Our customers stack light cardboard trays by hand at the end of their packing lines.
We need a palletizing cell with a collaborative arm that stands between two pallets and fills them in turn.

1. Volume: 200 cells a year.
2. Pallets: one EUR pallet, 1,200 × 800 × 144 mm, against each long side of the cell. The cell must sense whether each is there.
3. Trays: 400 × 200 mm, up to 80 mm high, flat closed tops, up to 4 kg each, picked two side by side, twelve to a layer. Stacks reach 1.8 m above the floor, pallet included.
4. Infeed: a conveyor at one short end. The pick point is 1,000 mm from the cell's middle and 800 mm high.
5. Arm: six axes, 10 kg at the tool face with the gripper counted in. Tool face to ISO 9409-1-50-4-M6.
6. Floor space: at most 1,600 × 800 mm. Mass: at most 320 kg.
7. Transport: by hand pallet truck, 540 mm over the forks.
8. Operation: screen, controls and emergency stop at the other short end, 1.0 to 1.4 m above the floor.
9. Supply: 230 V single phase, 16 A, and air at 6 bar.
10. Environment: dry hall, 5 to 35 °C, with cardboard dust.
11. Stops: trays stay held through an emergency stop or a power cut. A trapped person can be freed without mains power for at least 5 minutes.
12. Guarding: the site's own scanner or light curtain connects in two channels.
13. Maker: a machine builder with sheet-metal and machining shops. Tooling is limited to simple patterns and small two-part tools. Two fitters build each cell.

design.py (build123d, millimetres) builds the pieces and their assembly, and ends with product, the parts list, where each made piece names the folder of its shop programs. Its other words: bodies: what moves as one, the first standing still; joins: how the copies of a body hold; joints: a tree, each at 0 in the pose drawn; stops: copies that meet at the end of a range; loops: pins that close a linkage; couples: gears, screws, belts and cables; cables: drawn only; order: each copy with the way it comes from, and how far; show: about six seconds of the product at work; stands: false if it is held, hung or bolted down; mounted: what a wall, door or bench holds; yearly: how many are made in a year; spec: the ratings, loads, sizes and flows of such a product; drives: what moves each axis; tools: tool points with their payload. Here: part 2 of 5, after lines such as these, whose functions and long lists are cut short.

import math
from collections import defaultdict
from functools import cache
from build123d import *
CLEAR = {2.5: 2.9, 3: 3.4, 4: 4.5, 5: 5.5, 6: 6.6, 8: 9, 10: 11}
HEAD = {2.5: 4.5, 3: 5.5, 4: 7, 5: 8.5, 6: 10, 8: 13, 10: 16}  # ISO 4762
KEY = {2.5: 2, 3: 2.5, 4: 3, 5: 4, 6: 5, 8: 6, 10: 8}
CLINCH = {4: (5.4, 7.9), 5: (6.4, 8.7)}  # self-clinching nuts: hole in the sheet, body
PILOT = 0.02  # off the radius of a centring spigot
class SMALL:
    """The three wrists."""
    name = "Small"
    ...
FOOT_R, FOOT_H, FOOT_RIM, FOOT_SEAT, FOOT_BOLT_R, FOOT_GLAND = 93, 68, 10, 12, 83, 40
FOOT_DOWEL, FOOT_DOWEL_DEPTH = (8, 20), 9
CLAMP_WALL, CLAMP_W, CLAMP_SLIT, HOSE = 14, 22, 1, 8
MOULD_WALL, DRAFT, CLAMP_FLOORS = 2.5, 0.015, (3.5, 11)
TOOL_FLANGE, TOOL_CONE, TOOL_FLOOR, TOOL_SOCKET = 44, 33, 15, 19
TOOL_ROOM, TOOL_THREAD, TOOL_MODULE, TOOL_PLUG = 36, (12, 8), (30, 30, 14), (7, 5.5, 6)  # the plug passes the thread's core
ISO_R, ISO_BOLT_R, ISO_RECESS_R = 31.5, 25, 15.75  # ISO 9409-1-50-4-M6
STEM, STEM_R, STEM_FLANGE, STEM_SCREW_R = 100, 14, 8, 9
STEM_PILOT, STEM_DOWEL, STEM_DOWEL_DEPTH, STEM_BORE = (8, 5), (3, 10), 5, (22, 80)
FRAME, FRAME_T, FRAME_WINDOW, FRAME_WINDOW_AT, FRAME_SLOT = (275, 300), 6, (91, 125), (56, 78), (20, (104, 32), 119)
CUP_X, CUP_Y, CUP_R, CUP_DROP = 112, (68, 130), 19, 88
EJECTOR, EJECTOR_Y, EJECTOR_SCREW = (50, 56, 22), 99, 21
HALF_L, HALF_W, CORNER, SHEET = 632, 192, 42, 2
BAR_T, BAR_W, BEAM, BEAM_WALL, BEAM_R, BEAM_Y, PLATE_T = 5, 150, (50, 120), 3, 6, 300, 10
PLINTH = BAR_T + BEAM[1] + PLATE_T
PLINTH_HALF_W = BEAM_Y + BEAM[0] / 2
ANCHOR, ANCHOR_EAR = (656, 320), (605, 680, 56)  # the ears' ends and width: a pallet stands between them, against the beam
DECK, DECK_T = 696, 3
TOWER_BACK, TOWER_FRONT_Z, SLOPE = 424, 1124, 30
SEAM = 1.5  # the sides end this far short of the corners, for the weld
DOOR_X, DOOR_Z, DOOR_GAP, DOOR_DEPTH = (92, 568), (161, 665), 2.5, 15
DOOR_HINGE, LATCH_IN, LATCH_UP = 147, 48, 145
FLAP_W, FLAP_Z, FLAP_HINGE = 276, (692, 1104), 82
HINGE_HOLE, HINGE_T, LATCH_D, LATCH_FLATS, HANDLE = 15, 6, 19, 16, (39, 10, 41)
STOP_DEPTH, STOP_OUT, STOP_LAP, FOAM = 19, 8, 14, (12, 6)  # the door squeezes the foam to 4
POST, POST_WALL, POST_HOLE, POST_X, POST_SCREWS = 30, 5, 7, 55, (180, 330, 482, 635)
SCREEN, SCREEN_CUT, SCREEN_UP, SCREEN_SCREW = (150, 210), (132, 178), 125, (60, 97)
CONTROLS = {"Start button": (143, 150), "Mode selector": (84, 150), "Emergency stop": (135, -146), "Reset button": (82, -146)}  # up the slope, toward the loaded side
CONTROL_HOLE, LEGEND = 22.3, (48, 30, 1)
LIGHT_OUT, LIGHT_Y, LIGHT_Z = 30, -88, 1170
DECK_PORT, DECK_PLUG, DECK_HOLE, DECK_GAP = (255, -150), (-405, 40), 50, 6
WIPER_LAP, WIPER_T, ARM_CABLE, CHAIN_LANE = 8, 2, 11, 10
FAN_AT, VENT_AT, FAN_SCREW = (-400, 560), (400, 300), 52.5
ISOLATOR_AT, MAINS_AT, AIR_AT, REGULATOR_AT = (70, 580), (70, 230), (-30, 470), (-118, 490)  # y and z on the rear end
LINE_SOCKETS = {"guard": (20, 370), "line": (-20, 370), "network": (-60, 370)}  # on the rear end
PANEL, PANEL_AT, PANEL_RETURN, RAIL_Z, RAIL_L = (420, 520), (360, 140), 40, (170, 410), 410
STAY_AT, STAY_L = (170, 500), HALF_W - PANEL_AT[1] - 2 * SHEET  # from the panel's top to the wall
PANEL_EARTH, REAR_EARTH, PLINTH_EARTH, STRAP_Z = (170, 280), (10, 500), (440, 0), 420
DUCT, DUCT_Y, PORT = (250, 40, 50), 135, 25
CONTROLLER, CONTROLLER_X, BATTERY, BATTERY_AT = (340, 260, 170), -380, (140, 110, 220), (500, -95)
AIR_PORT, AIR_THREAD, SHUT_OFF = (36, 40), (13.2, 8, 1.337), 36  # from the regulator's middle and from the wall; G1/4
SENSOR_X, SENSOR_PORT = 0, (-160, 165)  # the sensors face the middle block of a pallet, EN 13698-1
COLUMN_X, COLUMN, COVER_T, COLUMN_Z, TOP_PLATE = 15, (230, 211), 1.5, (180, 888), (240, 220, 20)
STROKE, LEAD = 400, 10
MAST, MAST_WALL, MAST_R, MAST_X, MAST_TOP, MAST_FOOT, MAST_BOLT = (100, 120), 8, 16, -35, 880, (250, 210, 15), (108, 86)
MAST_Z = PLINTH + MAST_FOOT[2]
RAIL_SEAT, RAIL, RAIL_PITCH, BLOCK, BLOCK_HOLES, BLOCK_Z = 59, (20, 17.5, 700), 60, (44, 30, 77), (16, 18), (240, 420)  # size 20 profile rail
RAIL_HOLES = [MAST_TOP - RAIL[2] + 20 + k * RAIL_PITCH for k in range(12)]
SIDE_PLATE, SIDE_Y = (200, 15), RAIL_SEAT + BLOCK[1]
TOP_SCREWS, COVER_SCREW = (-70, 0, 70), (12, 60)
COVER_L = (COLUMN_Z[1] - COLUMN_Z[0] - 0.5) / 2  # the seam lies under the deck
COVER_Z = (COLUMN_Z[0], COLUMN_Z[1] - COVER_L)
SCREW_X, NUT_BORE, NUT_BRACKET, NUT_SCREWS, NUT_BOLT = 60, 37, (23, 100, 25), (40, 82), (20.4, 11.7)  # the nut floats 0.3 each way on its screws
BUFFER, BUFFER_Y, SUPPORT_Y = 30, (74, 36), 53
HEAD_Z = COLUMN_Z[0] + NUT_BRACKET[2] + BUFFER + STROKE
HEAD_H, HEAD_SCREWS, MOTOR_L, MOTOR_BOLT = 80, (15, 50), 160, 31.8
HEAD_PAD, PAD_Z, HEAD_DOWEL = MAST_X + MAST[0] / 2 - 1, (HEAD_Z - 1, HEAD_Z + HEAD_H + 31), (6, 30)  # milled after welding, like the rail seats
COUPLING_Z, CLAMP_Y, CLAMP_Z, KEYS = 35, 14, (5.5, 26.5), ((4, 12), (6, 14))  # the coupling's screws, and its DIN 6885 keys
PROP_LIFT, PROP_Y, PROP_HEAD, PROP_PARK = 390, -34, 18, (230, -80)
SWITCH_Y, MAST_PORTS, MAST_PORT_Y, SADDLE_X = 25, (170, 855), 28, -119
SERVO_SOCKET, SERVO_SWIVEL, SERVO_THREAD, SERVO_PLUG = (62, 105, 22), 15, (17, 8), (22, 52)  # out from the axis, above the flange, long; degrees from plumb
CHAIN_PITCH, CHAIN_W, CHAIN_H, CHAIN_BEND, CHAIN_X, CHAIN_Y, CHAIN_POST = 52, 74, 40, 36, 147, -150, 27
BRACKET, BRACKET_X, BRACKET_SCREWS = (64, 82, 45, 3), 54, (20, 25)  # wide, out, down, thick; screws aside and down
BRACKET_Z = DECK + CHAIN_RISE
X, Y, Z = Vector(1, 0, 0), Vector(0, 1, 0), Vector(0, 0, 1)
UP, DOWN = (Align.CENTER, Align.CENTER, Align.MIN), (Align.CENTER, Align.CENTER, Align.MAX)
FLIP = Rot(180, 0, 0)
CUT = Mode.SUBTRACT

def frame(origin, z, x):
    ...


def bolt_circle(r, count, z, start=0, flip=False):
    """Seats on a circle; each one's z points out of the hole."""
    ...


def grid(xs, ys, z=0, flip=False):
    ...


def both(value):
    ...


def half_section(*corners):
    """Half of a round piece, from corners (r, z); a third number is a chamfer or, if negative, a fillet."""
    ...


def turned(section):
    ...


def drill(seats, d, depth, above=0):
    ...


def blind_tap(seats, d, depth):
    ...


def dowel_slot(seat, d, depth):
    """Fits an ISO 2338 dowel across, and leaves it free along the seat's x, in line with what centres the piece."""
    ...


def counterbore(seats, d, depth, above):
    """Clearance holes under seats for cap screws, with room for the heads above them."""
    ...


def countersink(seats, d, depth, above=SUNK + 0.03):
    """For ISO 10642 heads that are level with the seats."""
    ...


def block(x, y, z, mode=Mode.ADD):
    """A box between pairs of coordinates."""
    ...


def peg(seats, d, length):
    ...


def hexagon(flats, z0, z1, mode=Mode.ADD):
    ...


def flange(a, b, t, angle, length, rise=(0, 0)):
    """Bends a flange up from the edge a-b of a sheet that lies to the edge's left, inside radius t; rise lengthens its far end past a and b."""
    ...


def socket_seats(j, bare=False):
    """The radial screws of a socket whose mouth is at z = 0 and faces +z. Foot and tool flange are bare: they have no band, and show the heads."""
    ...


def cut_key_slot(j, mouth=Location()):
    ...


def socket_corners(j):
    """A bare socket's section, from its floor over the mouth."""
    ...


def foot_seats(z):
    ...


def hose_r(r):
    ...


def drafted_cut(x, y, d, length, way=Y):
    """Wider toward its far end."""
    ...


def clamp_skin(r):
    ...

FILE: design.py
@cache
def clamp_pockets(r):
    """Between the ribs and round the two bosses"""
    inner, ribs = r + CLAMP_WALL - MOULD_WALL, (-2 * r, -0.6 * r, -7, 7, 0.6 * r, 2 * r)
    with BuildPart() as part:
        with BuildSketch(Plane.XZ):
            for x0, x1 in zip(ribs, ribs[1:]):
                with Locations(((x0 + x1) / 2, 0)):
                    Rectangle(x1 - x0 - 1, CLAMP_W - 2 * MOULD_WALL)
        extrude(amount=-inner - 1, taper=math.degrees(DRAFT))
        Cylinder(inner, CLAMP_W, mode=Mode.INTERSECT)
        drafted_cut(hose_r(r), 0, 11, r)
        drafted_cut(-hose_r(r), 0, 7.4, r)
    return part.part


@cache
def make_hose_clamp(r):
    """One of two equal moulded halves, with a groove for the hose."""
    eye = HOSE / 2 + 0.4
    with BuildPart() as part:
        add(clamp_skin(r))
        add(clamp_pockets(r), mode=CUT)
        with BuildSketch():
            Circle(r)
            Polygon((-eye - 0.5, r - 2), (eye + 0.5, r - 2), (eye, hose_r(r)), (-eye, hose_r(r)), align=None)
            with Locations((0, hose_r(r))):
                Circle(eye)
        extrude(amount=CLAMP_W, both=True, mode=CUT)
        for x, floor, d in zip(both(-hose_r(r)), CLAMP_FLOORS, (3.9, 2.7)):
            drafted_cut(x, floor, d, floor, -Y)
    return part.part


def tool_flange_section():
    j = SMALL
    return half_section((0, TOOL_FLOOR - TOOL_FLANGE), (TOOL_ROOM, TOOL_FLOOR - TOOL_FLANGE, -1), (TOOL_ROOM, -j.socket), *socket_corners(j), (j.branch_r, -TOOL_CONE, -3), (ISO_R, 3 - TOOL_FLANGE),
                        (ISO_R, -TOOL_FLANGE, 0.5), (ISO_RECESS_R, -TOOL_FLANGE, 0.5), (ISO_RECESS_R, 6 - TOOL_FLANGE), (0, 6 - TOOL_FLANGE))


TOOL_PORT = frame((SMALL.branch_r, 0, -TOOL_SOCKET), X, Y)


@cache
def make_tool_flange():
    with BuildPart() as part:
        revolve(tool_flange_section(), Axis.Z)
        blind_tap(bolt_circle(ISO_BOLT_R, 4, -TOOL_FLANGE, 45, flip=True), 6, 10)
        drill(bolt_circle(ISO_BOLT_R, 1, -TOOL_FLANGE, flip=True), 6, 7)
        countersink(socket_seats(SMALL, bare=True), SMALL.ring_screw[0], 7)
        cut_key_slot(SMALL)
        drill([TOOL_PORT], TOOL_THREAD[0], TOOL_THREAD[1] + 2)
    return part.part


def stem_section():
    pilot, end = STEM_PILOT[0] / 2 - PILOT, -STEM - STEM_PILOT[1]
    return half_section((0, -STEM_BORE[1]), (STEM_BORE[0] / 2, -STEM_BORE[1]), (STEM_BORE[0] / 2, 4), (ISO_RECESS_R - PILOT, 4, 0.5), (ISO_RECESS_R - PILOT, 0), (ISO_R, 0, 0.5), (ISO_R, -STEM_FLANGE, 0.5), (STEM_R, -STEM_FLANGE, -4), (STEM_R, -STEM, 0.5),
                        (pilot, -STEM), (pilot, end, 0.5), (0, end))


def stem_dowel(z):
    return Pos(STEM_SCREW_R + 1, 0, z) * FLIP


def stem_seats(z):
    return bolt_circle(STEM_SCREW_R, 4, z, 45, flip=True)


@cache
def make_stem():
    with BuildPart() as part:
        revolve(stem_section(), Axis.Z)
        drill(bolt_circle(ISO_BOLT_R, 4, 0, 45), CLEAR[6], STEM_FLANGE)
        drill(bolt_circle(ISO_BOLT_R, 1, 0), 6, STEM_FLANGE)
        blind_tap(stem_seats(-STEM), 5, 14)
        dowel_slot(stem_dowel(-STEM), STEM_DOWEL[0], STEM_DOWEL_DEPTH)  # the pilot centres the gripper plate, and the plate's dowel clocks it
    return part.part


def cup_seats():
    return grid(both(CUP_X), (*both(CUP_Y[0]), *both(CUP_Y[1])))


@cache
def make_gripper_plate():
    with BuildPart() as part:
        with BuildSketch():
            RectangleRounded(*FRAME, 22)
            with GridLocations(2 * FRAME_WINDOW_AT[0], 2 * FRAME_WINDOW_AT[1], 2, 2):
                RectangleRounded(*FRAME_WINDOW, 12, mode=CUT)
            for length, ys in zip(FRAME_SLOT[1], ([0], both(sum(CUP_Y) / 2))):
                with Locations(*grid(both(FRAME_SLOT[2]), ys)):
                    RectangleRounded(FRAME_SLOT[0], length, 6, mode=CUT)
        extrude(amount=-FRAME_T)
        drill(cup_seats(), 10.5, FRAME_T)
        drill(stem_seats(-FRAME_T), CLEAR[5], FRAME_T)
        drill([Location()], STEM_PILOT[0], FRAME_T)
        revolve(half_section((0, 0), (STEM_PILOT[0] / 2 + 0.5, 0), (0, -STEM_PILOT[0] / 2 - 0.5)), Axis.Z, mode=CUT)
        drill([Rot(0, 0, 180) * stem_dowel(-FRAME_T)], STEM_DOWEL[0], FRAME_T)
        drill(grid([0], [y + dy for y in both(EJECTOR_Y) for dy in both(EJECTOR_SCREW)]), 4, FRAME_T)
    return part.part


# bought parts of the wrist and the gripper
@cache
def make_light_ring():
    return turned(half_section((28, 0), (34, 0), (34, 0.5), (37, 0.5), (37, 6, -3), (28, 6)))


@cache
def make_teach_button():
    return turned(half_section((0, 0), (28, 0), (28, 5), (0, 6)))


@cache
def make_tool_socket():
    d, length = TOOL_THREAD
    return turned(half_section((0, -length), (d / 2, -length), (d / 2, 0), (7, 0), (7, 2), (5.5, 2), (5.5, 10), (3.5, 14), (0, 14)))


@cache
def make_tool_plug():
    """Keyed and latched, on the tool socket's lead; drawn in one with the module's header"""
    with BuildPart() as part:
        Box(*TOOL_PLUG, align=UP)
    return part.part


@cache
def make_tool_module():
    with BuildPart() as part:
        Box(*TOOL_MODULE, align=UP)
    return part.part


@cache
def make_cup_holder():
    """The barb holds the cup's neck."""
    with BuildPart() as part:
        revolve(half_section((2, -57), (3.5, -57), (5, -54), (4, -54), (4, -46), (8, -46), (8, -40), (6.5, -40), (6.5, -FRAME_T), (5, -FRAME_T), (5, 18), (2.5, 18), (2.5, 12), (2, 12)), Axis.Z)
        hexagon(14, -FRAME_T - 5, -FRAME_T)
        drill([Pos(0, 0, 0)], 4, 20)
    return part.part


@cache
def make_cup():
    """Two and a half bellows."""
    top, fold = -46, (CUP_DROP - 52) / 5
    outside = [(CUP_R if k % 2 else 11, -52 - k * fold) for k in range(6)]
    return turned(half_section((3.85, top), (11, top), *outside, *[(r - 2.5, z) for r, z in outside[:0:-1]], (8, -54), (3.85, -54)))


@cache
def make_hose_elbow():
    with BuildPart() as part:
        revolve(half_section((0, -5), (2.5, -5), (2.5, 0), (5.5, 0), (5.5, 15, -4), (0, 15)), Axis.Z)
        peg([frame((0, 0, 9), X, Y)], 10, 18)
        drill([Pos(0, 0, 10)], 2.5, 15)
        drill([frame((18, 0, 9), X, Y)], 4, 20)
    return part.part


EJECTOR_PORT = 10


@cache
def make_ejector():
    long, wide, high = EJECTOR
    with BuildPart() as part:
        block(both(long / 2 - 5), both(wide / 2), (0, high))
        peg([frame((-long / 2, y, high / 2), X, Y) for y in both(EJECTOR_PORT)], 11, long)
        peg(grid(both(12), [0], high), 13, 8)
        peg(grid([0], both(10), high), 8, 5)
        drill(grid([0], both(EJECTOR_SCREW), high), CLEAR[4], high)
    return part.part


# ---------------------------------------------------------------- plinth
@cache
def make_floor_bar():
    x0, x1, wide = ANCHOR_EAR
    with BuildPart() as part:
        with BuildSketch():
            with Locations((HALF_L - BAR_W / 2, 0)):
                Rectangle(BAR_W, 2 * PLINTH_HALF_W)
            with Locations(*[((x0 + x1) / 2, y) for y in both(ANCHOR[1])]):
                RectangleRounded(x1 - x0, wide, 10)
            with Locations(*[(ANCHOR[0], y) for y in both(ANCHOR[1])]):
                Circle(7, mode=CUT)  # M12 floor anchors
        extrude(amount=BAR_T)
    return part.part


def box_tube(size, wall, r, length):
    with BuildPart() as part:
        with BuildSketch():
            RectangleRounded(*size, r)
            RectangleRounded(size[0] - 2 * wall, size[1] - 2 * wall, r - wall, mode=CUT)
        extrude(amount=length)
    return part.part


BEAM_L = 2 * (HALF_L - BEAM_WALL)


@cache
def make_middle_beam():
    return box_tube(BEAM, BEAM_WALL, BEAM_R, BEAM_L)


@cache
def make_outer_beam():
    with BuildPart() as part:
        add(make_middle_beam())
        drill([frame((BEAM[0] / 2, 0, BEAM_L / 2 + SENSOR_X), X, Y)], 18, BEAM[0])  # pallet sensor
    return part.part


@cache
def make_beam_cap():
    with BuildPart() as part:
        with BuildSketch():
            RectangleRounded(BEAM[0] - 2, BEAM[1] - 2, BEAM_R - 1)
        extrude(amount=BEAM_WALL)
    return part.part


def mast_bolts(z):
    return grid(both(MAST_BOLT[0]), both(MAST_BOLT[1]), z)


def panel_bolts(z):
    return grid([PANEL_AT[0] + k * PANEL[0] / 3 for k in (-1, 0, 1)], [PANEL_AT[1] + 0.6 * PANEL_RETURN], z)


def case_bolts(size, z):
    return grid(both(size[0] / 2 - 30), both(size[1] / 2 + 10), z)


def duct_screws(z):
    return grid(both(DUCT[0] / 2 - 25), [0], z)


@cache
def make_plinth_plate():
    with BuildPart() as part:
        with BuildSketch():
            RectangleRounded(2 * HALF_L, 2 * PLINTH_HALF_W, 5)
        extrude(amount=-PLATE_T)
        drill([Pos(COLUMN_X, 0) * s for s in mast_bolts(0)] + [Pos(*PROP_PARK)], 10, PLATE_T)
        drill(panel_bolts(0) + [Pos(*PLINTH_EARTH)], 6, PLATE_T)
        drill([Pos(*at) * s for size, at in ((CONTROLLER, (CONTROLLER_X, 0)), (BATTERY, BATTERY_AT)) for s in case_bolts(size, 0)], 5, PLATE_T)
        drill(grid(SENSOR_PORT[:1], both(SENSOR_PORT[1])), PORT, PLATE_T)
        drill([Pos(0, y) * s for y in both(DUCT_Y) for s in duct_screws(0)], 5, PLATE_T)
    return part.part


def angle_bar(wide, high, t, length):
    with BuildPart() as part:
        with BuildSketch():
            Polygon((0, 0), (wide, 0), (wide, t), (t, t), (t, high), (0, high), align=None)
        extrude(amount=length)
    return part.part


POST_L = DECK - DECK_T - PLINTH - 3  # the shell stands on the plinth, not on the posts


@cache
def make_post():
    with BuildPart() as part:
        add(angle_bar(POST, POST, POST_WALL, POST_L))
        drill([frame((POST / 2, 0, z - PLINTH), -Y, X) for z in POST_SCREWS], 5, POST_WALL)
    return part.part


# ---------------------------------------------------------------- cabinet: each sheet but the console has its outer face at z = 0
def roof(x):
    """Height of the console's underside."""
    return TOWER_FRONT_Z + (HALF_L - x) * math.tan(math.radians(SLOPE))


def side_outline():
    end, step, top = HALF_L - CORNER - SEAM, TOWER_BACK + CORNER + SEAM, DECK - DECK_T
    with BuildSketch() as sketch:
        Polygon((-end, PLINTH), (end, PLINTH), (end, roof(end)), (step, roof(step)), (step, top), (-end, top), align=None)
        with Locations(*grid(both(POST_X), POST_SCREWS)):
            Circle(POST_HOLE / 2, mode=CUT)
    return sketch.sketch


DOOR_MID = sum(DOOR_Z) / 2


def hinge_holes(x, spread, z=0):
    """Along a seam at x = 0."""
    return grid([x], [y + dy for y in both(spread) for dy in both(HINGE_HOLE)], z)


def side_nuts():
    return [Pos(way * (DOOR_X[0] + DOOR_GAP / 2), DOOR_MID) * s * FLIP for way in both(1) for s in hinge_holes(-way * HINGE_HOLE, DOOR_HINGE, -SHEET)]


@cache
def make_door_side():
    with BuildPart() as part:
        extrude(side_outline(), -SHEET)
        for way in both(1):
            block([way * x for x in DOOR_X], DOOR_Z, both(SHEET), CUT)
        drill(side_nuts(), CLINCH[4][0], SHEET)
    return part.part


def fan_screws(z, flip=False):
    return grid(both(FAN_SCREW), both(FAN_SCREW), z, flip)


def vent_nuts():
    return [Pos(*VENT_AT) * s for s in fan_screws(SHEET)]


def stay_seats(z):
    return grid(both(STAY_AT[0]), STAY_AT[1:], z)


@cache
def make_vent_side():
    """The side toward the second pallet, with the fan's and the outlet's slots"""
    with BuildPart() as part:
        extrude(side_outline(), SHEET)
        with BuildSketch():
            with Locations(FAN_AT, VENT_AT):
                with GridLocations(0, 11, 1, 9):
                    SlotOverall(90, 6)
        extrude(amount=SHEET, mode=CUT)
        drill([Pos(*FAN_AT) * s for s in fan_screws(SHEET)], CLEAR[4], SHEET)
        drill(vent_nuts(), CLINCH[4][0], SHEET)
        drill([Pos(PANEL_AT[0], PLINTH) * s for s in stay_seats(SHEET)], POST_HOLE, SHEET)
    return part.part


SETBACK = 2 * SHEET * math.tan(math.radians(22.5))


def end_panel(bottom, top, rise):
    """A wall with the two corner chamfers bent on; their top edges rise with the console."""
    half, leg = HALF_W - CORNER - SETBACK, CORNER * math.sqrt(2) - SETBACK
    with BuildPart() as part:
        block(both(half), (bottom, top), (0, SHEET))
        flange((half, bottom), (half, top), SHEET, 45, leg, (0, rise))
        flange((-half, top), (-half, bottom), SHEET, 45, leg, (rise, 0))
    return part.part


def tower_nuts():
    return [Pos(0, FLAP_Z[0] + DOOR_GAP / 2) * Rot(0, 0, 90) * s for s in hinge_holes(-HINGE_HOLE, FLAP_HINGE, SHEET)]


@cache
def make_tower_end():
    with BuildPart() as part:
        add(end_panel(PLINTH, TOWER_FRONT_Z, roof(HALF_L - CORNER) - TOWER_FRONT_Z))
        block(both(FLAP_W / 2), FLAP_Z, both(SHEET), CUT)
        drill(tower_nuts(), CLINCH[4][0], SHEET)
    return part.part


def light_screws(z):
    return grid(both(24), [0], z)


def light_nuts():
    return [Pos(LIGHT_Y, LIGHT_Z) * s for s in light_screws(SHEET)]


@cache
def make_tower_back():
    top = roof(TOWER_BACK + SHEET + 0.6)
    with BuildPart() as part:
        add(end_panel(DECK, top, roof(TOWER_BACK + CORNER + SEAM) - top))
        drill(light_nuts(), CLINCH[4][0], SHEET)
        drill([Pos(LIGHT_Y, LIGHT_Z, SHEET)], 10, SHEET)
    return part.part


def regulator_screws(z):
    return grid(both(15), [32], z)


def regulator_nuts():
    return [Pos(*REGULATOR_AT) * s for s in regulator_screws(SHEET)]


@cache
def make_rear_end():
    with BuildPart() as part:
        add(end_panel(PLINTH, DECK - DECK_T, 0))
        drill([Pos(*ISOLATOR_AT, SHEET)], CONTROL_HOLE, SHEET)
        drill([Pos(*at, SHEET) for at in (MAINS_AT, AIR_AT, *LINE_SOCKETS.values())], 16.5, SHEET)
        drill(regulator_nuts(), CLINCH[4][0], SHEET)
    return part.part


def chain_posts(z):
    return grid([CHAIN_PITCH / 2], both(CHAIN_POST), z)


def deck_nuts():
    return [Pos(CHAIN_X - CHAIN_PITCH, CHAIN_Y) * s * FLIP for s in chain_posts(-DECK_T)]


@cache
def make_deck():
    end = TOWER_BACK + CORNER + SEAM
    with BuildPart() as part:
        with BuildSketch():
            Polygon((end, -HALF_W), (end, HALF_W), (CORNER - HALF_L, HALF_W), (-HALF_L, HALF_W - CORNER), (-HALF_L, CORNER - HALF_W), (CORNER - HALF_L, -HALF_W), align=None)
            with Locations((COLUMN_X, 0)):
                RectangleRounded(COLUMN[0] + 2 * DECK_GAP, COLUMN[1] + 2 * DECK_GAP, 4, mode=CUT)
            with Locations(DECK_PORT, DECK_PLUG):
                Circle(DECK_HOLE / 2, mode=CUT)
        extrude(amount=-DECK_T)
        drill(deck_nuts(), CLINCH[5][0], DECK_T)
    return part.part


def screen_screws(z, flip=False):
    return grid(both(SCREEN_SCREW[0]), both(SCREEN_SCREW[1]), z, flip)


@cache
def make_console():
    long, cut = (size / math.cos(math.radians(SLOPE)) for size in (HALF_L - TOWER_BACK, CORNER))
    with BuildPart() as part:
        with BuildSketch():
            side = [(0, HALF_W - CORNER), (cut, HALF_W), (long - cut, HALF_W), (long, HALF_W - CORNER)]
            Polygon(*[(x, -y) for x, y in side], *side[::-1], align=None)
            with Locations((SCREEN_UP, 0)):
                RectangleRounded(SCREEN_CUT[0] + 1, SCREEN_CUT[1] + 1, 1, mode=CUT)
            with Locations(*CONTROLS.values()):
                Circle(CONTROL_HOLE / 2, mode=CUT)
        extrude(amount=SHEET)
        drill([Pos(SCREEN_UP, 0) * s for s in screen_screws(SHEET)], CLEAR[4], SHEET)
    return part.part


def latch_section(play):
    with BuildSketch() as sketch:
        Circle(LATCH_D / 2 + play)
        Rectangle(2 * LATCH_D, LATCH_FLATS + 2 * play, mode=Mode.INTERSECT)
    return sketch.sketch


def latch_x(opening):
    return opening - DOOR_GAP / 2 - LATCH_IN


def door(opening, length, hinges, latch_y):
    """A shallow tray: x runs from the middle of the hinge seam, +z into the cabinet."""
    x0, x1, y = DOOR_GAP / 2 + 2 * SHEET, opening - 1.5 * DOOR_GAP - 2 * SHEET, length / 2 - DOOR_GAP - 2 * SHEET
    corners = [(x0, -y), (x1, -y), (x1, y), (x0, y)]
    with BuildPart() as part:
        block((x0, x1), both(y), (0, SHEET))
        for a, b in zip(corners, corners[1:] + corners[:1]):
            flange(a, b, SHEET, 90, DOOR_DEPTH - 2 * SHEET)
        drill(hinge_holes(HINGE_HOLE, hinges, SHEET), CLINCH[4][0], SHEET)
        extrude(Pos(latch_x(opening), latch_y) * latch_section(0.2), SHEET, mode=CUT)
    return part.part


DOOR_SIZE, FLAP_SIZE = (DOOR_X[1] - DOOR_X[0], DOOR_Z[1] - DOOR_Z[0]), (FLAP_Z[1] - FLAP_Z[0], FLAP_W)


@cache
def make_right_door():
    return door(*DOOR_SIZE, DOOR_HINGE, -LATCH_UP)


@cache
def make_left_door():
    with BuildPart() as part:
        add(mirror(make_right_door(), Plane.XZ, mode=Mode.PRIVATE))
    return part.part


@cache
def make_flap():
    return door(*FLAP_SIZE, FLAP_HINGE, 0)


@cache
def make_door_stop(opening, length):
    """A frame behind an opening, its flanges on the wall. The door shuts against the foam in it, and the cam takes it from behind"""
    x, y = (size / 2 + STOP_OUT - 2 * SHEET for size in (opening, length))
    corners = [(-x, -y), (x, -y), (x, y), (-x, y)]
    with BuildPart() as part:
        with BuildSketch():
            Rectangle(2 * x, 2 * y)
            RectangleRounded(opening - 2 * STOP_LAP, length - 2 * STOP_LAP, 6, mode=CUT)
        extrude(amount=SHEET)
        for a, b in zip(corners, corners[1:] + corners[:1]):
            flange(a, b, SHEET, 90, STOP_DEPTH - 2 * SHEET)
    return part.part


def rail_screws(z):
    return grid(both(RAIL_L / 2 - 10), [0], z)


def rail_nuts():
    return [Pos(0, z) * s for z in RAIL_Z for s in rail_screws(SHEET)]


@cache
def make_electrical_panel():
    """A tray that stands on its lower flange, its top stayed to the wall; the switchgear is on its face z = 0"""
    x, low = PANEL[0] / 2 - 2 * SHEET, 2 * SHEET
    with BuildPart() as part:
        block(both(x), (low, PANEL[1]), (0, SHEET))
        for a, b in (((-x, PANEL[1]), (-x, low)), ((-x, low), (x, low)), ((x, low), (x, PANEL[1]))):
            flange(a, b, SHEET, 90, PANEL_RETURN - 2 * SHEET)
        drill(rail_nuts(), CLINCH[4][0], SHEET)
        drill(stay_seats(SHEET), CLEAR[5], SHEET)
        drill([frame((s.position.X - PANEL_AT[0], SHEET, s.position.Y - PANEL_AT[1]), Y, X) for s in panel_bolts(0)], CLEAR[6], SHEET)
    return part.part


# ---------------------------------------------------------------- lift: none of it but the cover, the top plate and the chain is seen
def buffer_seats(y, z):
    return grid([SCREW_X], both(y), z)


def support_screws(z):
    return grid([SCREW_X], both(SUPPORT_Y), z)


def saddle_screws(z):
    return grid([SADDLE_X], both(19), z)


@cache
def make_mast_foot():
    with BuildPart() as part:
        with BuildSketch():
            RectangleRounded(*MAST_FOOT[:2], 10)
        extrude(amount=-MAST_FOOT[2])
        drill(mast_bolts(0), CLEAR[10], MAST_FOOT[2])
        drill(buffer_seats(BUFFER_Y[0], 0) + support_screws(0), 6, MAST_FOOT[2])
        drill(saddle_screws(0), 5, MAST_FOOT[2])
    return part.part

def mast_face(y, z):
    """A seat on the face of the mast that looks at the ball screw."""
    return frame((MAST_X + MAST[0] / 2, y, z), X, Z)


def mast_ports():
    return [mast_face(MAST_PORT_Y, MAST_PORTS[1]), frame((MAST_X - MAST[0] / 2, 0, MAST_PORTS[0]), -X, Y)]


def head_seats(out, heights=HEAD_SCREWS):
    """On the motor bracket, this far out from the mast's pad."""
    return [frame((HEAD_PAD + out, y, z), X, Z) for y in both(30) for z in heights]


def head_dowels(out):
    return head_seats(out, [sum(HEAD_SCREWS) / 2])


SWITCH_Z = [COLUMN_Z[0] + NUT_BRACKET[2] / 2 + lift for lift in (0, STROKE)]


@cache
def make_mast():
    with BuildPart() as part:
        add(Pos(MAST_X, 0, MAST_Z) * box_tube(MAST, MAST_WALL, MAST_R, MAST_TOP - MAST_Z))
        for way in both(1):
            block((MAST_X - RAIL[0] / 2 - 0.1, MAST_X + RAIL[0] / 2 + 0.1), (way * RAIL_SEAT, way * MAST[1]), (MAST_Z, MAST_TOP), CUT)
            drill([frame((MAST_X, way * RAIL_SEAT, z), Y * way, X) for z in RAIL_HOLES], 5, MAST_WALL)
        block((HEAD_PAD, HEAD_PAD + 2), both(MAST[1]), PAD_Z, CUT)
        drill([Pos(0, 0, HEAD_Z) * s for s in head_seats(0)], 8, MAST_WALL)
        drill([Pos(0, 0, HEAD_Z) * s for s in head_dowels(0)], HEAD_DOWEL[0], MAST_WALL)
        drill([mast_face(PROP_Y, COLUMN_Z[0] + PROP_LIFT - PROP_HEAD / 2)], 10, MAST_WALL)
        drill([mast_face(SWITCH_Y, z + 7) for z in SWITCH_Z], 3, MAST_WALL)
        drill([mast_face(SWITCH_Y, z - 7) for z in SWITCH_Z], 6.5, MAST_WALL)
        drill(mast_ports(), PORT, MAST_WALL)
    return part.part


def block_screws(z):
    """On a column plate, whose x and y are the column's x and z."""
    return grid([MAST_X + x for x in both(BLOCK_HOLES[0])], [y + dy for y in BLOCK_Z for dy in both(BLOCK_HOLES[1])], z)


def nut_bracket_screws(z):
    return grid(NUT_SCREWS, [COLUMN_Z[0] + NUT_BRACKET[2] / 2], z)


COVER_HOLES = [COVER_SCREW] + [(BRACKET_X + x, BRACKET_Z - BRACKET_SCREWS[1] - COVER_Z[1]) for x in both(BRACKET_SCREWS[0])]


@cache
def make_near_plate():
    wide, t = SIDE_PLATE
    with BuildPart() as part:
        block(both(wide / 2), COLUMN_Z, (0, t))
        counterbore(block_screws(t - 5.5), 5, t - 5.5, 5.5)
        counterbore(nut_bracket_screws(t - 8.5), 8, t - 8.5, 8.5)
        drill([Pos(way * x, low + z, t) for low in COVER_Z for x, z in COVER_HOLES for way in both(1)], 5, t)
        blind_tap([frame((x, COLUMN_Z[1], t / 2), Y, X) for x in TOP_SCREWS], 8, 18)
    return part.part


@cache
def make_far_plate():
    with BuildPart() as part:
        add(mirror(make_near_plate(), Plane.YZ, mode=Mode.PRIVATE))
    return part.part


def nut_bolts(z, flip=False):
    return grid([SCREW_X + x for x in both(NUT_BOLT[0])], both(NUT_BOLT[1]), z, flip)


@cache
def make_nut_bracket():
    x0, x1, t = NUT_BRACKET
    with BuildPart() as part:
        block((x0, x1), both(SIDE_Y), (0, t))
        drill([Pos(SCREW_X, 0, t)], NUT_BORE, t)
        drill(nut_bolts(t) + buffer_seats(BUFFER_Y[1], t), 6, t)
        drill(support_screws(t), 12, t)  # the way to the lower support's screws
        blind_tap([frame((x, way * SIDE_Y, t / 2), Y * way, X) for x in NUT_SCREWS for way in both(1)], 8, 16)
    return part.part


@cache
def make_column_cover():
    """One of four equal channels; x is across the column and y up.

    With the column resting on the service screw the upper two come off, a key opens the coupling through the lower one, and the servo lifts out on its cable's loop.
    """
    half, leg = COLUMN[1] / 2 - 2 * COVER_T, COLUMN[0] / 2 - 2 * COVER_T - 0.25
    with BuildPart() as part:
        block(both(half), (0, COVER_L), (0, COVER_T))
        flange((half, 0), (half, COVER_L), COVER_T, 90, leg)
        flange((-half, COVER_L), (-half, 0), COVER_T, 90, leg)
        drill([frame((way * COLUMN[1] / 2, z, COLUMN[0] / 2 - x), X * way, Y) for x, z in COVER_HOLES for way in both(1)], CLEAR[5], COVER_T)
        drill([Pos(-CLAMP_Y, HEAD_Z + COUPLING_Z + CLAMP_Z[0] - PROP_LIFT - COLUMN_Z[0], COVER_T)], 5, COVER_T)
    return part.part


def top_screws(z):
    return grid(TOP_SCREWS, both(SIDE_Y + SIDE_PLATE[1] / 2), z)


@cache
def make_top_plate():
    t = TOP_PLATE[2]
    with BuildPart() as part:
        with BuildSketch():
            RectangleRounded(*TOP_PLATE[:2], 6)
        extrude(amount=t)
        counterbore(top_screws(t - 9), 8, t - 9, 9)
        drill(foot_seats(t), 8, t)
        drill(bolt_circle(FOOT_BOLT_R, 2, t), FOOT_DOWEL[0], 12)
    return part.part


def bracket_nuts():
    return grid([0], [-CHAIN_Y - COLUMN[1] / 2 + y for y in both(CHAIN_POST)], BRACKET[3])


@cache
def make_chain_bracket():
    """Its shelf is the face z = 0; the leg hangs toward +z at y = 0."""
    wide, out, down, t = BRACKET
    with BuildPart() as part:
        block(both(wide / 2), (2 * t, out), (0, t))
        flange((-wide / 2, 2 * t), (wide / 2, 2 * t), t, 90, down - 2 * t)
        drill(bracket_nuts(), CLINCH[5][0], t)
        drill([frame((x, t, BRACKET_SCREWS[1]), Y, X) for x in both(BRACKET_SCREWS[0])], CLEAR[5], t)
    return part.part


# bought parts of the lift
def rail_outline(play):
    wide, high = RAIL[0] / 2 + play, RAIL[1] + play
    side = [(wide, 0), (wide, 5 + play), (wide - 2.5, 7), (wide - 2.5, 9), (wide, 11 - play), (wide, high - 2), (wide - 2, high)]
    with BuildSketch() as sketch:
        Polygon(*side, *[(-x, y) for x, y in side[::-1]], align=None)
    return sketch.sketch


def rail_seats():
    return [frame((0, 9, z), Y, X) for z in RAIL_HOLES]


@cache
def make_rail():
    with BuildPart() as part:
        extrude(Pos(0, 0, MAST_TOP) * rail_outline(0), -RAIL[2])
        counterbore(rail_seats(), 5, 9, 9)
    return part.part


def block_seats():
    return [frame((x, BLOCK[1], z), Y, X) for x in both(BLOCK_HOLES[0]) for z in both(BLOCK_HOLES[1])]


@cache
def make_rail_block():
    with BuildPart() as part:
        block(both(BLOCK[0] / 2), (4.6, BLOCK[1]), both(BLOCK[2] / 2))
        extrude(rail_outline(0.04), BLOCK[2], both=True, mode=CUT)
        drill(block_seats(), 5, 8)
    return part.part


SCREW_KEY_AT = frame((0, -3.5, HEAD_Z + COUPLING_Z + 7), -Y, Z)


@cache
def make_key(wide, length):
    with BuildPart() as part:
        with BuildSketch():
            SlotOverall(length, wide)
        extrude(amount=wide)
    return part.part


@cache
def make_ball_screw():
    low, top = MAST_Z + 2, HEAD_Z + 7
    with BuildPart() as part:
        revolve(half_section((0, low), (7.505, low, 0.5), (7.505, low + 9), (10, low + 9), (10, top), (7.495, top), (7.495, top + 18), (7.5, top + 18), (7.5, top + 26), (6, top + 26),
                             (6, top + 42, 0.5), (0, top + 42)), Axis.Z)
        add(SCREW_KEY_AT * make_key(*KEYS[0]), mode=CUT)
    return part.part


@cache
def make_ball_nut():
    with BuildPart() as part:
        revolve(half_section((10.04, -10), (29, -10), (29, 0), (18, 0), (18, 45, 1), (10.04, 45)), Axis.Z)
        block(both(30), both(22), both(50), Mode.INTERSECT)
        drill([Pos(-SCREW_X, 0) * s for s in nut_bolts(0)], CLEAR[6], 10)
    return part.part


@cache
def make_screw_support():
    """Bored through: the bearing floats, with 2 free below it."""
    with BuildPart() as part:
        block((SCREW_X - 30, SCREW_X + 30), both(SUPPORT_Y + 9), (0, 5.5))
        peg([Pos(SCREW_X, 0)], 36, 12)
        drill([Pos(SCREW_X, 0, 12)], 32, 12)
        drill(support_screws(5.5), CLEAR[6], 5.5)
    return part.part


def motor_bolts(z):
    return grid([SCREW_X + x for x in both(MOTOR_BOLT)], both(MOTOR_BOLT), z)


@cache
def make_motor_bracket():
    """Closed round the coupling, but for two holes to its screws."""
    with BuildPart() as part:
        block((HEAD_PAD, SCREW_X + 42), both(42), (0, HEAD_H))
        revolve(Pos(SCREW_X, 0) * half_section((0, 0), (14.4, 0), (14.4, 7), (16, 7), (16, 25), (14.4, 25), (14.4, 28), (21.5, 28), (21.5, HEAD_H - 4), (35, HEAD_H - 4), (35, HEAD_H), (0, HEAD_H)),
                Axis((SCREW_X, 0, 0), Z), mode=CUT)
        drill([Pos(SCREW_X, 0, COUPLING_Z) * s for s in coupling_seats(42)], 8, 35)
        counterbore(head_seats(23), 8, 23, 70)
        drill(head_dowels(23), HEAD_DOWEL[0], 23)
        drill(head_dowels(23), 8, 0, 70)
        drill(motor_bolts(HEAD_H), 5, 12)
    return part.part


@cache
def make_lock_nut():
    return turned(half_section((7.5, 0), (10, 0), (12.5, 2), (12.5, 7), (7.5, 7)))


@cache
def make_coupling():
    """Each hub is slit, clamped by a screw across the slit, and keyed."""
    with BuildPart() as part:
        revolve(half_section((6, 0), (19.5, 0), (19.5, 11), (17, 11), (17, 21), (19.5, 21), (19.5, 32), (9.5, 32), (9.5, 15), (6, 15)), Axis.Z)
        for (wide, _), depth, bore, hub in zip(KEYS, (7.8, 12.3), ((0, 15), (15, 32)), ((0, 11), (21, 32))):
            block(both(wide / 2 + 0.01), (-depth, 0), bore, CUT)
            block(both(0.5), (0, 20), hub, CUT)
        counterbore(coupling_seats(5), 4, 5, 15)
        drill(coupling_seats(0), 4, 16)
    return part.part


def coupling_seats(x):
    return [frame((x, CLAMP_Y, z), X, Z) for z in CLAMP_Z]


@cache
def make_service_screw():
    """ISO 7379. It is kept in the plinth; screwed into the mast, its head bears the raised column while the servo and its brake are out."""
    with BuildPart() as part:
        revolve(half_section((0, -16), (5, -16, 1), (5, 0), (6, 0), (6, 16), (PROP_HEAD / 2, 16), (PROP_HEAD / 2, 25, 1), (0, 25)), Axis.Z)
        hexagon(6, 20, 25, CUT)
    return part.part


@cache
def make_saddle():
    """Holds the lift's cables down on the mast's foot, 19 under the lowered column."""
    side = [(25, 0), (25, 1.5), (12.5, 1.5), (12.5, 11)]
    with BuildPart() as part:
        with BuildSketch(Plane.YZ.offset(SADDLE_X)):
            Polygon(*side, *[(-y, z) for y, z in side[::-1]], align=None)
            Rectangle(22, 19, mode=CUT)
        extrude(amount=5, both=True)
        drill(saddle_screws(1.5), CLEAR[5], 1.5)
    return part.part


@cache
def make_set_screw(d, length):
    """ISO 4026."""
    with BuildPart() as part:
        revolve(half_section((0, -length), (d / 2, -length, 0.6), (d / 2, 0), (0, 0)), Axis.Z)
        hexagon(d / 2, -0.5 * d, 0, CUT)
    return part.part


SERVO_MOUTH = Pos(0, *SERVO_SOCKET[:2]) * Rot(0, 180 + SERVO_SWIVEL, 0) * Pos(0, 0, SERVO_SOCKET[2])


@cache
def make_lift_motor():
    """Its swivelling angle socket looks down, between the motor and the far plate."""
    with BuildPart() as part:
        Box(80, 80, 10, align=UP)
        with BuildSketch():
            Rectangle(80, 80)
            Rectangle(78, 78, rotation=45, mode=Mode.INTERSECT)
        extrude(amount=MOTOR_L - 40)
        peg([Pos(0, 0, -3)], 69.96, 3)
        peg([Location()], 64, MOTOR_L)
        peg([frame((0, 0, SERVO_SOCKET[1]), Y, X)], SERVO_PLUG[0], SERVO_SOCKET[0] + SERVO_PLUG[0] / 2)
        peg([SERVO_MOUTH * FLIP], SERVO_THREAD[0], SERVO_SOCKET[2])
        drill([Pos(0, 0, MOTOR_L - 45)], 19.08, MOTOR_L)
        drill([Pos(-SCREW_X, 0) * s for s in motor_bolts(10)], CLEAR[5], 10)
    return part.part


@cache
def make_servo_plug():
    (d, long), (thread, deep) = SERVO_PLUG, SERVO_THREAD
    return turned(half_section((0, 0), (thread / 2, 0), (thread / 2, -deep), (d / 2, -deep, 0.5), (d / 2, 10), (d / 2 - 1, 11), (d / 2 - 1, long - deep, 3), (0, long - deep)))


@cache
def make_lift_motor_shaft():
    with BuildPart() as part:
        revolve(half_section((0, -29), (9.5, -29, 0.5), (9.5, MOTOR_L - 45.1), (0, MOTOR_L - 45.1)), Axis.Z)
        add(frame((0, -6, -20.5), -Y, Z) * make_key(*KEYS[1]))
    return part.part


@cache
def make_buffer():
    return turned(half_section((0, -10), (3, -10), (3, 0), (10, 0), (10, BUFFER, -2), (0, BUFFER)))


@cache
def make_limit_switch():
    with BuildPart() as part:
        Box(28, 12, 6, align=UP)
        countersink([Pos(7, 0, 6)], 3, 6, 0.03)
    return part.part


@cache
def make_chain_link():
    """Pivots at x = 0 and one pitch on: outer cheeks with eyes, inner cheeks with pins, two crossbars."""
    outside, middle, inside, r = CHAIN_W / 2, CHAIN_W / 2 - 3.6, CHAIN_W / 2 - 7.2, CHAIN_H / 2
    with BuildPart() as part:
        for way in both(1):
            for x, (y0, y1), (x0, x1) in ((0, (middle + 0.15, outside), (0, CHAIN_PITCH - r - 1)), (CHAIN_PITCH, (inside, middle - 0.15), (r + 1, CHAIN_PITCH))):
                block((x0, x1), (way * y0, way * y1), both(r))
                peg([frame((x, way * y0, 0), Y * way, X)], CHAIN_H, y1 - y0)
            block((r + 1, CHAIN_PITCH - r - 1), (way * inside, way * outside), both(r))
            block((CHAIN_PITCH / 2 - 9, CHAIN_PITCH / 2 + 9), both(inside - 0.3), (way * r, way * (r - 4)))
            block((r + 1, CHAIN_PITCH - r - 1), both(outside), (way * r, way * (r - 4)))
            peg([frame((CHAIN_PITCH, way * inside, 0), Y * way, X)], 12, outside - inside)
        drill([frame((0, outside, 0), Y, X)], 12.2, CHAIN_W)
    return part.part


@cache
def make_chain_end():
    with BuildPart() as part:
        add(make_chain_link())
        peg(chain_posts(-CHAIN_H / 2), 9.6, CHAIN_H)
        drill(chain_posts(CHAIN_H / 2), CLEAR[5], CHAIN_H)
    return part.part


@cache
def make_arm_socket():
    return turned(half_section((0, -12), (10, -12), (10, 0.6), (11.5, 0.6), (11.5, 5), (10, 5), (10, 9), (13, 9), (13, 28), (8, 40), (0, 40)))


# bought parts of the cabinet; hardware stands on z = 0
def hinge_leaf(way, knuckles, others):
    wide, r = HINGE_HOLE + 10, HINGE_T - 0.2
    with BuildPart() as part:
        with BuildSketch():
            with Locations((way * wide / 2, 0)):
                Rectangle(wide, 2 * wide)
            fillet(vertices().filter_by(lambda v: abs(v.X) > 1), 5)
        extrude(amount=HINGE_T)
        for y0, y1 in others:
            drill([frame((0, y1, HINGE_T), Y, X)], 2 * r + 0.6, y1 - y0)
        for y0, y1 in knuckles:
            peg([frame((0, y0, HINGE_T), Y, X)], 2 * r, y1 - y0)
        countersink(grid([way * HINGE_HOLE], both(HINGE_HOLE), HINGE_T), 4, HINGE_T, 0.03)
    return part.part


@cache
def make_hinge_body():
    with BuildPart() as part:
        add(hinge_leaf(-1, ((-25, -9), (9, 25)), ((-9, 9),)))
        peg([frame((0, -10, HINGE_T), Y, X)], 5, 20)
    return part.part


@cache
def make_hinge_leaf():
    with BuildPart() as part:
        add(hinge_leaf(1, ((-8.9, 8.9),), ((-25, -8.9), (8.9, 25))))
        drill([frame((0, 10, HINGE_T), Y, X)], 5.1, 20)
    return part.part


CAM_Z = -SHEET - STOP_DEPTH


def open_angle(opening):
    """A door folds back until its handle lies on the cabinet, so that nothing levers on the hinges."""
    x, z = latch_x(opening) - HANDLE[1] + 2, HANDLE[2] - HINGE_T
    return round(180 - math.degrees(math.atan2(z, x) - math.asin(HINGE_T / math.hypot(x, z))), 2)


@cache
def make_door_foam(opening, length):
    with BuildPart() as part:
        with BuildSketch(Plane.XY.offset(SHEET)):
            Rectangle(opening, length)
            Rectangle(opening - 2 * FOAM[0], length - 2 * FOAM[0], mode=CUT)
        extrude(amount=FOAM[1])
    return part.part


@cache
def make_latch_body():
    with BuildPart() as part:
        revolve(half_section((0, 0), (14, 0), (14, 4), (11, 14), (0, 14)), Axis.Z)
        extrude(latch_section(0), CAM_Z + 0.1)
        drill([Pos(0, 0, 14)], 10.1, 14 - CAM_Z)
    return part.part


@cache
def make_latch_handle():
    with BuildPart() as part:
        with BuildSketch(Plane.XY.offset(28)):
            Ellipse(*HANDLE[:2])
        extrude(amount=HANDLE[2] - 28)
        fillet(part.edges().group_by(Axis.Z)[-1], 2)
        revolve(half_section((0, CAM_Z), (5, CAM_Z), (5, 14.05), (9.5, 14.05), (9, 29), (0, 29)), Axis.Z)
        block(both(3.5), both(3.5), (CAM_Z - 2.9, CAM_Z))
        drill([Pos(0, 0, CAM_Z - 2.9) * FLIP], 4, 10)
    return part.part


@cache
def make_latch_cam():
    with BuildPart() as part:
        with BuildSketch(Plane.XY.offset(CAM_Z)):
            with Locations((18, 0)):
                SlotOverall(54, 18)
            Rectangle(7.05, 7.05, mode=CUT)
        extrude(amount=-3)
        with BuildSketch(Plane.YZ.offset(12)):  # ramps that draw the door into its foam
            for way in both(1):
                Polygon(*[(way * y, CAM_Z - z) for y, z in ((3, 0), (9, 2), (9, 0))][::way], align=None)
        extrude(amount=35, mode=CUT)
    return part.part


@cache
def make_clinch_nut(d):
    shank, body = CLINCH[d]
    return turned(half_section((d / 2, -0.9), (shank / 2, -0.9), (shank / 2, 0), (body / 2, 0), (body / 2, 2), (d / 2, 2)))


@cache
def make_nut(d, flats, high):
    with BuildPart() as part:
        hexagon(flats, 0, high)
        drill([Pos(0, 0, high)], d, high)
    return part.part


@cache
def make_screen():
    with BuildPart() as part:
        with BuildSketch():
            RectangleRounded(*SCREEN, 8)
        extrude(amount=8)
        chamfer(part.edges().group_by(Axis.Z)[-1], 2)
        block(both(SCREEN_CUT[0] / 2), both(SCREEN_CUT[1] / 2), (-30, 0))
        block((-33, 55), both(77), (6.5, 8), CUT)
        drill(screen_screws(0, flip=True), 4, 6.5)
    return part.part


@cache
def make_screen_glass():
    with BuildPart() as part:
        block((-32.9, 54.9), both(76.9), (6.5, 7.5))
    return part.part


def control(*head):
    """An operator with an M22 neck, IEC 60947-5-1."""
    return turned(half_section((0, -16), (11, -16), (11, 0), *head))


@cache
def make_button():
    return control((15, 0), (15, 9, 2), (11, 9), (11, 12, -1.5), (0, 12))


@cache
def make_selector():
    with BuildPart() as part:
        add(control((15, 0), (15, 12, 2), (0, 12)))
        block(both(15), both(4), (11, 28))
    return part.part


@cache
def make_emergency_stop():
    return control((15, 0), (15, 12), (11, 14), (11, 24), (20, 26), (20, 38, -8), (0, 40))


@cache
def make_legend_plate():
    long, wide, t = LEGEND
    with BuildPart() as part:
        with BuildSketch():
            with Locations(((long - wide) / 2, 0)):
                RectangleRounded(long, wide, 3)
            Circle(CONTROL_HOLE / 2, mode=CUT)
        extrude(amount=t)
        block((wide / 2 + 2, long - wide / 2 - 2), both(wide / 2 - 2), (t, 2 * t))
    return part.part


@cache
def make_isolator_knob():
    with BuildPart() as part:
        add(control((20, 0), (20, 16, 2), (0, 16)))
        Box(64, 64, 6, align=UP)
        block(both(5), both(26), (15, 32))
    return part.part


@cache
def make_contact_block():
    with BuildPart() as part:
        Box(36, 30, 44, align=DOWN)
        drill([Location()], 22, 16)
    return part.part


@cache
def make_light_post():
    """The wall foot lies on z = 0, and the pole rises along y."""
    with BuildPart() as part:
        with BuildSketch():
            RectangleRounded(64, 32, 8)
        extrude(amount=5)
        peg([Location()], 26, LIGHT_OUT + 12)
        peg([FLIP], 9.5, 4)  # leads the cable through the wall
        add(frame((0, 0, LIGHT_OUT), Y, X) * turned(half_section((0, 0), (9, 0), (9, 125), (19, 125), (24, 180), (0, 180))))
        drill(light_screws(5), CLEAR[4], 5)
    return part.part


@cache
def make_light_lens():
    return turned(half_section((0, 180), (24, 180), (24, 274, -6), (0, 274)))


@cache
def make_light_sounder():
    return turned(half_section((0, 274), (15, 274), (15, 289, -3), (0, 289)))


@cache
def make_grommet(hole, bore, rim, high):
    neck = 1.03 * hole / 2
    return turned(half_section((bore, -8), (neck, -8, 1), (neck, 0), (rim, 0), (rim, high, -0.6 * high), (bore, high)))


@cache
def make_deck_grommet():
    """Its membrane closes round the arm's cable and the hose."""
    with BuildPart() as part:
        add(make_grommet(DECK_HOLE, 21, 31, 5))
        peg([Pos(0, 0, -8)], 44, 2)
        drill([Pos(0, CHAIN_LANE, -6)], ARM_CABLE, 2)
        drill([Pos(0, -CHAIN_LANE, -6)], HOSE, 2)
    return part.part


@cache
def make_wiper():
    """Bonded under the deck's edge; its lip closes the gap round the column, and is notched for the covers' screw heads."""
    outline = lambda out: (COLUMN[0] + 2 * out, COLUMN[1] + 2 * out, 2 * COVER_T + out / 6)
    with BuildPart() as part:
        for top, t, outer, inner in ((0, 1, DECK_GAP, 0), (0, DECK_T, DECK_GAP, DECK_GAP - WIPER_T), (-DECK_T, WIPER_T, DECK_GAP + WIPER_LAP, DECK_GAP - WIPER_T)):
            with BuildSketch(Plane.XY.offset(top)):
                RectangleRounded(*outline(outer))
                RectangleRounded(*outline(inner), mode=CUT)
                with Locations(*[(way * x, 0) for x, _ in COVER_HOLES for way in both(1)]):
                    Rectangle(10, COLUMN[1] + DECK_GAP, mode=CUT)
            extrude(amount=-t)
    return part.part


@cache
def make_panel_stay():
    with BuildPart() as part:
        hexagon(10, 0, STAY_L)
        drill([FLIP, Pos(0, 0, STAY_L)], 5, 10)
    return part.part


@cache
def make_line_socket():
    with BuildPart() as part:
        revolve(half_section((0, -10), (8, -10), (8, 0), (7, 0), (7, 12, 0.5), (5.5, 12), (5.5, 4), (0, 4)), Axis.Z)
        hexagon(19, 0, 3)
    return part.part


@cache
def make_cable_duct():
    """Keeps the cables off the moving column; drawn without its slots and lid"""
    long, wide, high = DUCT
    with BuildPart() as part:
        Box(*DUCT, align=UP)
        block(both(long), both(wide / 2 - 2), (2, high), CUT)
        drill(duct_screws(2), CLEAR[5], 2)
    return part.part


@cache
def make_gland():
    with BuildPart() as part:
        revolve(half_section((0, -8), (8, -8), (8, 0), (7.6, 0), (7.6, 5.5), (10.6, 5.5), (10.6, 25, -4), (0, 25)), Axis.Z)
        hexagon(19, 0, 3.5)
        drill([Pos(0, 0, 25)], 9.2, 33)
    return part.part


AIR_INLET = frame((-AIR_PORT[0], 0, AIR_PORT[1]), -X, Z)


@cache
def make_regulator():
    """Filter bowl below, setting knob above, gauge in front."""
    with BuildPart() as part:
        block(both(25), (-20, 42), (0, 3))
        block(both(25), both(20), (0, 62))
        add(frame((0, 0, 40), Y, X) * turned(half_section((0, -105), (4, -105), (4, -92), (19, -85), (19, 0), (16, 0), (16, 62, -4), (0, 62))))
        peg([Pos(0, 0, 62)], 40, 18)
        peg([AIR_INLET * FLIP], 18, 2 * AIR_PORT[0])
        drill([AIR_INLET], *AIR_THREAD[:2])
        drill(regulator_screws(3), CLEAR[4], 3)
    return part.part


@cache
def make_shut_off_valve():
    """Its nipple is screwed into the regulator: knob with a padlock's eye above, silencer below, and the inlet's elbow at the far end."""
    half = SHUT_OFF / 2
    with BuildPart() as part:
        block(both(half), both(half), (0, SHUT_OFF))
        peg([FLIP], *AIR_THREAD[:2])
        add(frame((0, 0, half), Y, X) * turned(half_section((0, -half - 24), (6, -half - 24, 1), (6, 0), (15, 0), (15, half + 12, 1), (0, half + 12))))
        block(both(3), (half + 12, half + 30), (half - 15, half + 15))
        drill([frame((3, half + 22, half), X, Y)], 8, 6)
        peg([Location()], 12, SHUT_OFF + 13)
        peg([frame((0, 0, SHUT_OFF + 6), -Y, X)], 11, 12)
    return part.part


@cache
def make_fan():
    with BuildPart() as part:
        with BuildSketch():
            RectangleRounded(120, 120, 6)
            Circle(57, mode=CUT)
            Circle(22)
            with PolarLocations(39, 7):
                Rectangle(40, 14)
        extrude(amount=25)
        drill(fan_screws(0, flip=True), 4, 12)
    return part.part


@cache
def make_filter():
    """The mat behind its grille is left out"""
    with BuildPart() as part:
        with BuildSketch():
            RectangleRounded(124, 124, 6)
            with GridLocations(24, 24, 4, 4):
                Rectangle(22, 22, mode=CUT)
        extrude(amount=8)
        counterbore(fan_screws(3), 4, 3, 5)
    return part.part


@cache
def make_din_rail():
    """Top-hat rail 35 x 7.5, EN 60715."""
    side = [(13.5, 0), (13.5, 6.5), (17.5, 6.5), (17.5, 7.5), (12.5, 7.5), (12.5, 1)]
    with BuildPart() as part:
        with BuildSketch(Plane.YZ):
            Polygon(*side, *[(-y, z) for y, z in side[::-1]], align=None)
        extrude(amount=RAIL_L / 2, both=True)
        drill(rail_screws(1), CLEAR[4], 1)
    return part.part


# wide, high, deep, in order along the lower and the upper rail
DEVICES = ({"Arm supply": (125, 125, 150), "Lift drive": (55, 170, 150), "Air valve": (30, 80, 60), "Arm breaker": (18, 90, 70), "Inrush limiter": (25, 110, 100), "Brake chopper": (50, 125, 110)},
           {"Breaker": (36, 90, 70), "Control supply": (40, 125, 113), "Contactor": (45, 77, 90), "Second contactor": (45, 77, 90), "Safety controller": (45, 100, 115), "PLC": (100, 90, 75), "Terminals": (55, 60, 60)})


@cache
def make_device(name):
    wide, high, deep = {**DEVICES[0], **DEVICES[1]}[name]
    with BuildPart() as part:
        block(both(wide / 2), both(high / 2), (3, deep - 10))
        block(both(wide / 2 - 2), both(high / 4), (deep - 10, deep))
        block(both(wide), both(17.5), (6.5, 7.5), CUT)
        block(both(wide), both(16), (0, 7.5), CUT)
    return part.part


@cache
def make_earth_stud():
    return turned(half_section((0, 0), (5.5, 0), (5.5, 1), (3, 1), (3, 10, 0.5), (0, 10)))


@cache
def make_earth_lug():
    with BuildPart() as part:
        Cylinder(6, 1, align=UP)
        block(both(2.5), (0, 10), (0, 1))
        peg([frame((0, 9, 2.5), Y, X)], 5, 9)
        drill([Pos(0, 0, 1)], 6.4, 1)
    return part.part


@cache
def make_case(size):
    """Of the controller or the battery, with feet and vents."""
    long, wide, high = size
    with BuildPart() as part:
        Box(long, wide, high, align=UP)
        Box(long, wide + 40, 3, align=UP)
        drill(case_bolts(size, 3), CLEAR[5], 3)
        with Locations(*grid(range(50 - long // 2, long // 2 - 49, 30), [-wide / 2], high / 2)):
            Box(8, 4, 100, mode=CUT)
    return part.part


@cache
def make_pallet_sensor():
    """Screwed in from behind; its face lies just inside the beam's, out of the pallet's way."""
    with BuildPart() as part:
        revolve(half_section((0, -BEAM[0] - 4), (9, -BEAM[0] - 4, 1), (9, -0.5), (0, -0.5)), Axis.Z)
        hexagon(22, -BEAM[0] - 3, -BEAM[0])
    return part.part


@cache
def make_screw(d, length):
    """ISO 4762."""
    with BuildPart() as part:
        revolve(half_section((0, -length), (d / 2, -length, d / 10), (d / 2, 0), (HEAD[d] / 2, 0), (HEAD[d] / 2, d, d / 10), (0, d)), Axis.Z)
        hexagon(KEY[d], 0.45 * d, d, CUT)
    return part.part


@cache
def make_countersunk_screw(d, length):
    """ISO 10642."""
    with BuildPart() as part:
        revolve(half_section((0, -length), (d / 2, -length, d / 10), (d / 2, -0.62 * d), (1.12 * d, 0), (0, 0)), Axis.Z)
        hexagon(0.62 * d, -0.4 * d, 0, CUT)
    return part.part


@cache
def make_button_screw(d, length):
    """ISO 7380."""
    with BuildPart() as part:
        revolve(half_section((0, -length), (d / 2, -length, d / 10), (d / 2, 0), (0.95 * d, 0), (0.95 * d, 0.1 * d), (0.75 * d, 0.36 * d), (0.42 * d, 0.55 * d), (0, 0.55 * d)), Axis.Z)
        hexagon(0.62 * d, 0.15 * d, d, CUT)
    return part.part


@cache
def make_tapping_screw(d, length):
    with BuildPart() as part:
        revolve(half_section((0, -length), (0.35, -length), (d / 2, 2.8 - length), (d / 2, 0), (0.94 * d, 0), (0.94 * d, 2.9, -1.2), (0, 2.9)), Axis.Z)
        block(both(1.8), both(0.4), (1.2, 3), CUT)
        block(both(0.4), both(1.8), (1.2, 3), CUT)
    return part.part


@cache
def make_dowel(d, length):
    return turned(half_section((0, 0), (d / 2, 0, d / 10), (d / 2, length, d / 10), (0, length)))


# ---------------------------------------------------------------- where each copy stands, what holds it, and when it goes in
# Screws of the arm, the lift and the gripper are class 12.9 (countersunk: 10.9), and go in with medium thread lock.
places, bodies = defaultdict(list), {"frame": []}
joins, joints, couples, drives, stops, loops, order, cables = [], [], [], [], [], [], [], []


def xyz(v):
    return [round(c, 4) for c in Vector(v)]


def point(at, *p):
    return (at * Pos(*p)).position


def way(at, direction=Z):
    return point(at, *direction) - at.position


def put(piece, at, body):
    places[piece].append(at)
    bodies.setdefault(body, []).append(name := f"{piece}-{len(places[piece])}")
    return name


def step(steps, copies, source=None, travel=0):
    steps.append({"put": copies, **({"from": xyz(source), "travel": travel} if source else {})})


def fit(steps, piece, at, body, source=None, travel=60, **held):
    """Places one copy in a step of its own; held names the joins, such as press=[other]."""
    name = put(piece, at, body)
    step(steps, [name], source, travel)
    joins.extend([name, other, how] for how, others in held.items() for other in others)
    return name


def group(parent, name, steps, source, travel):
    parent.append({"group": name, "steps": steps})
    step(parent, ["@" + name], source, travel)


def nutted(steps, piece, at, body, d, seats, source=None, travel=20, **held):
    """A sheet whose self-clinching nuts are pressed in beforehand."""
    own = []
    name = fit(own, piece, at, body, **held)
    nuts = [put(f"Clinch nut M{d}", at * seat, body) for seat in seats]
    step(own, nuts, way(at * seats[0]), 10)
    joins.extend([nut, name, "press"] for nut in nuts)
    group(steps, name + " with nuts", own, source, travel) if source else steps.extend(own)
    return name


def lug_end(body, at):
    return body, point(at, 0, 18, 2.5), way(at, Y)


def earth(steps, use, sheet, at, body="frame"):
    """A stud, welded on and masked before coating, with a lug and a locking nut."""
    fit(steps, "Earth stud", at, body, way(at), 15, weld=[sheet])
    LUGS[use] = lug_end(body, at * Pos(0, 0, 1))
    for piece, z in (("Earth lug", 1), ("Earth nut", 2)):
        fit(steps, piece, at * Pos(0, 0, z), body, way(at), 15)


def screws(steps, size, seats, body, at=Location(), kind="Screw", sunk=0):
    """Screws that point the same way go in together; sunk: how far their seats lie under what stands round them."""
    rows = defaultdict(list)
    for seat in seats:
        rows[tuple(xyz(way(at * seat)))].append(put(f"{kind} M{size[0]}x{size[1]}", at * seat, body))
    for source, names in rows.items():
        step(steps, names, Vector(source), size[1] + sunk + (2 if kind == "Button screw" else 12))


def bearing(steps, name, at, inner_body, outer_body, source, travel=60):
    rings = put(f"{name} inner ring", at, inner_body), put(f"{name} outer ring", at, outer_body)
    step(steps, list(rings), source, travel)
    return rings


def close_socket(j, mouth, body, socket):
    screws(order, j.ring_screw, socket_seats(j), body, mouth, "Countersunk screw")
    band = put(f"{j.name} band", mouth, body)
    joins.append([band, socket, "press"])
    order.append({"put": [band], "in_place": "opened"})  # it waits on the link, and is pulled over the screws
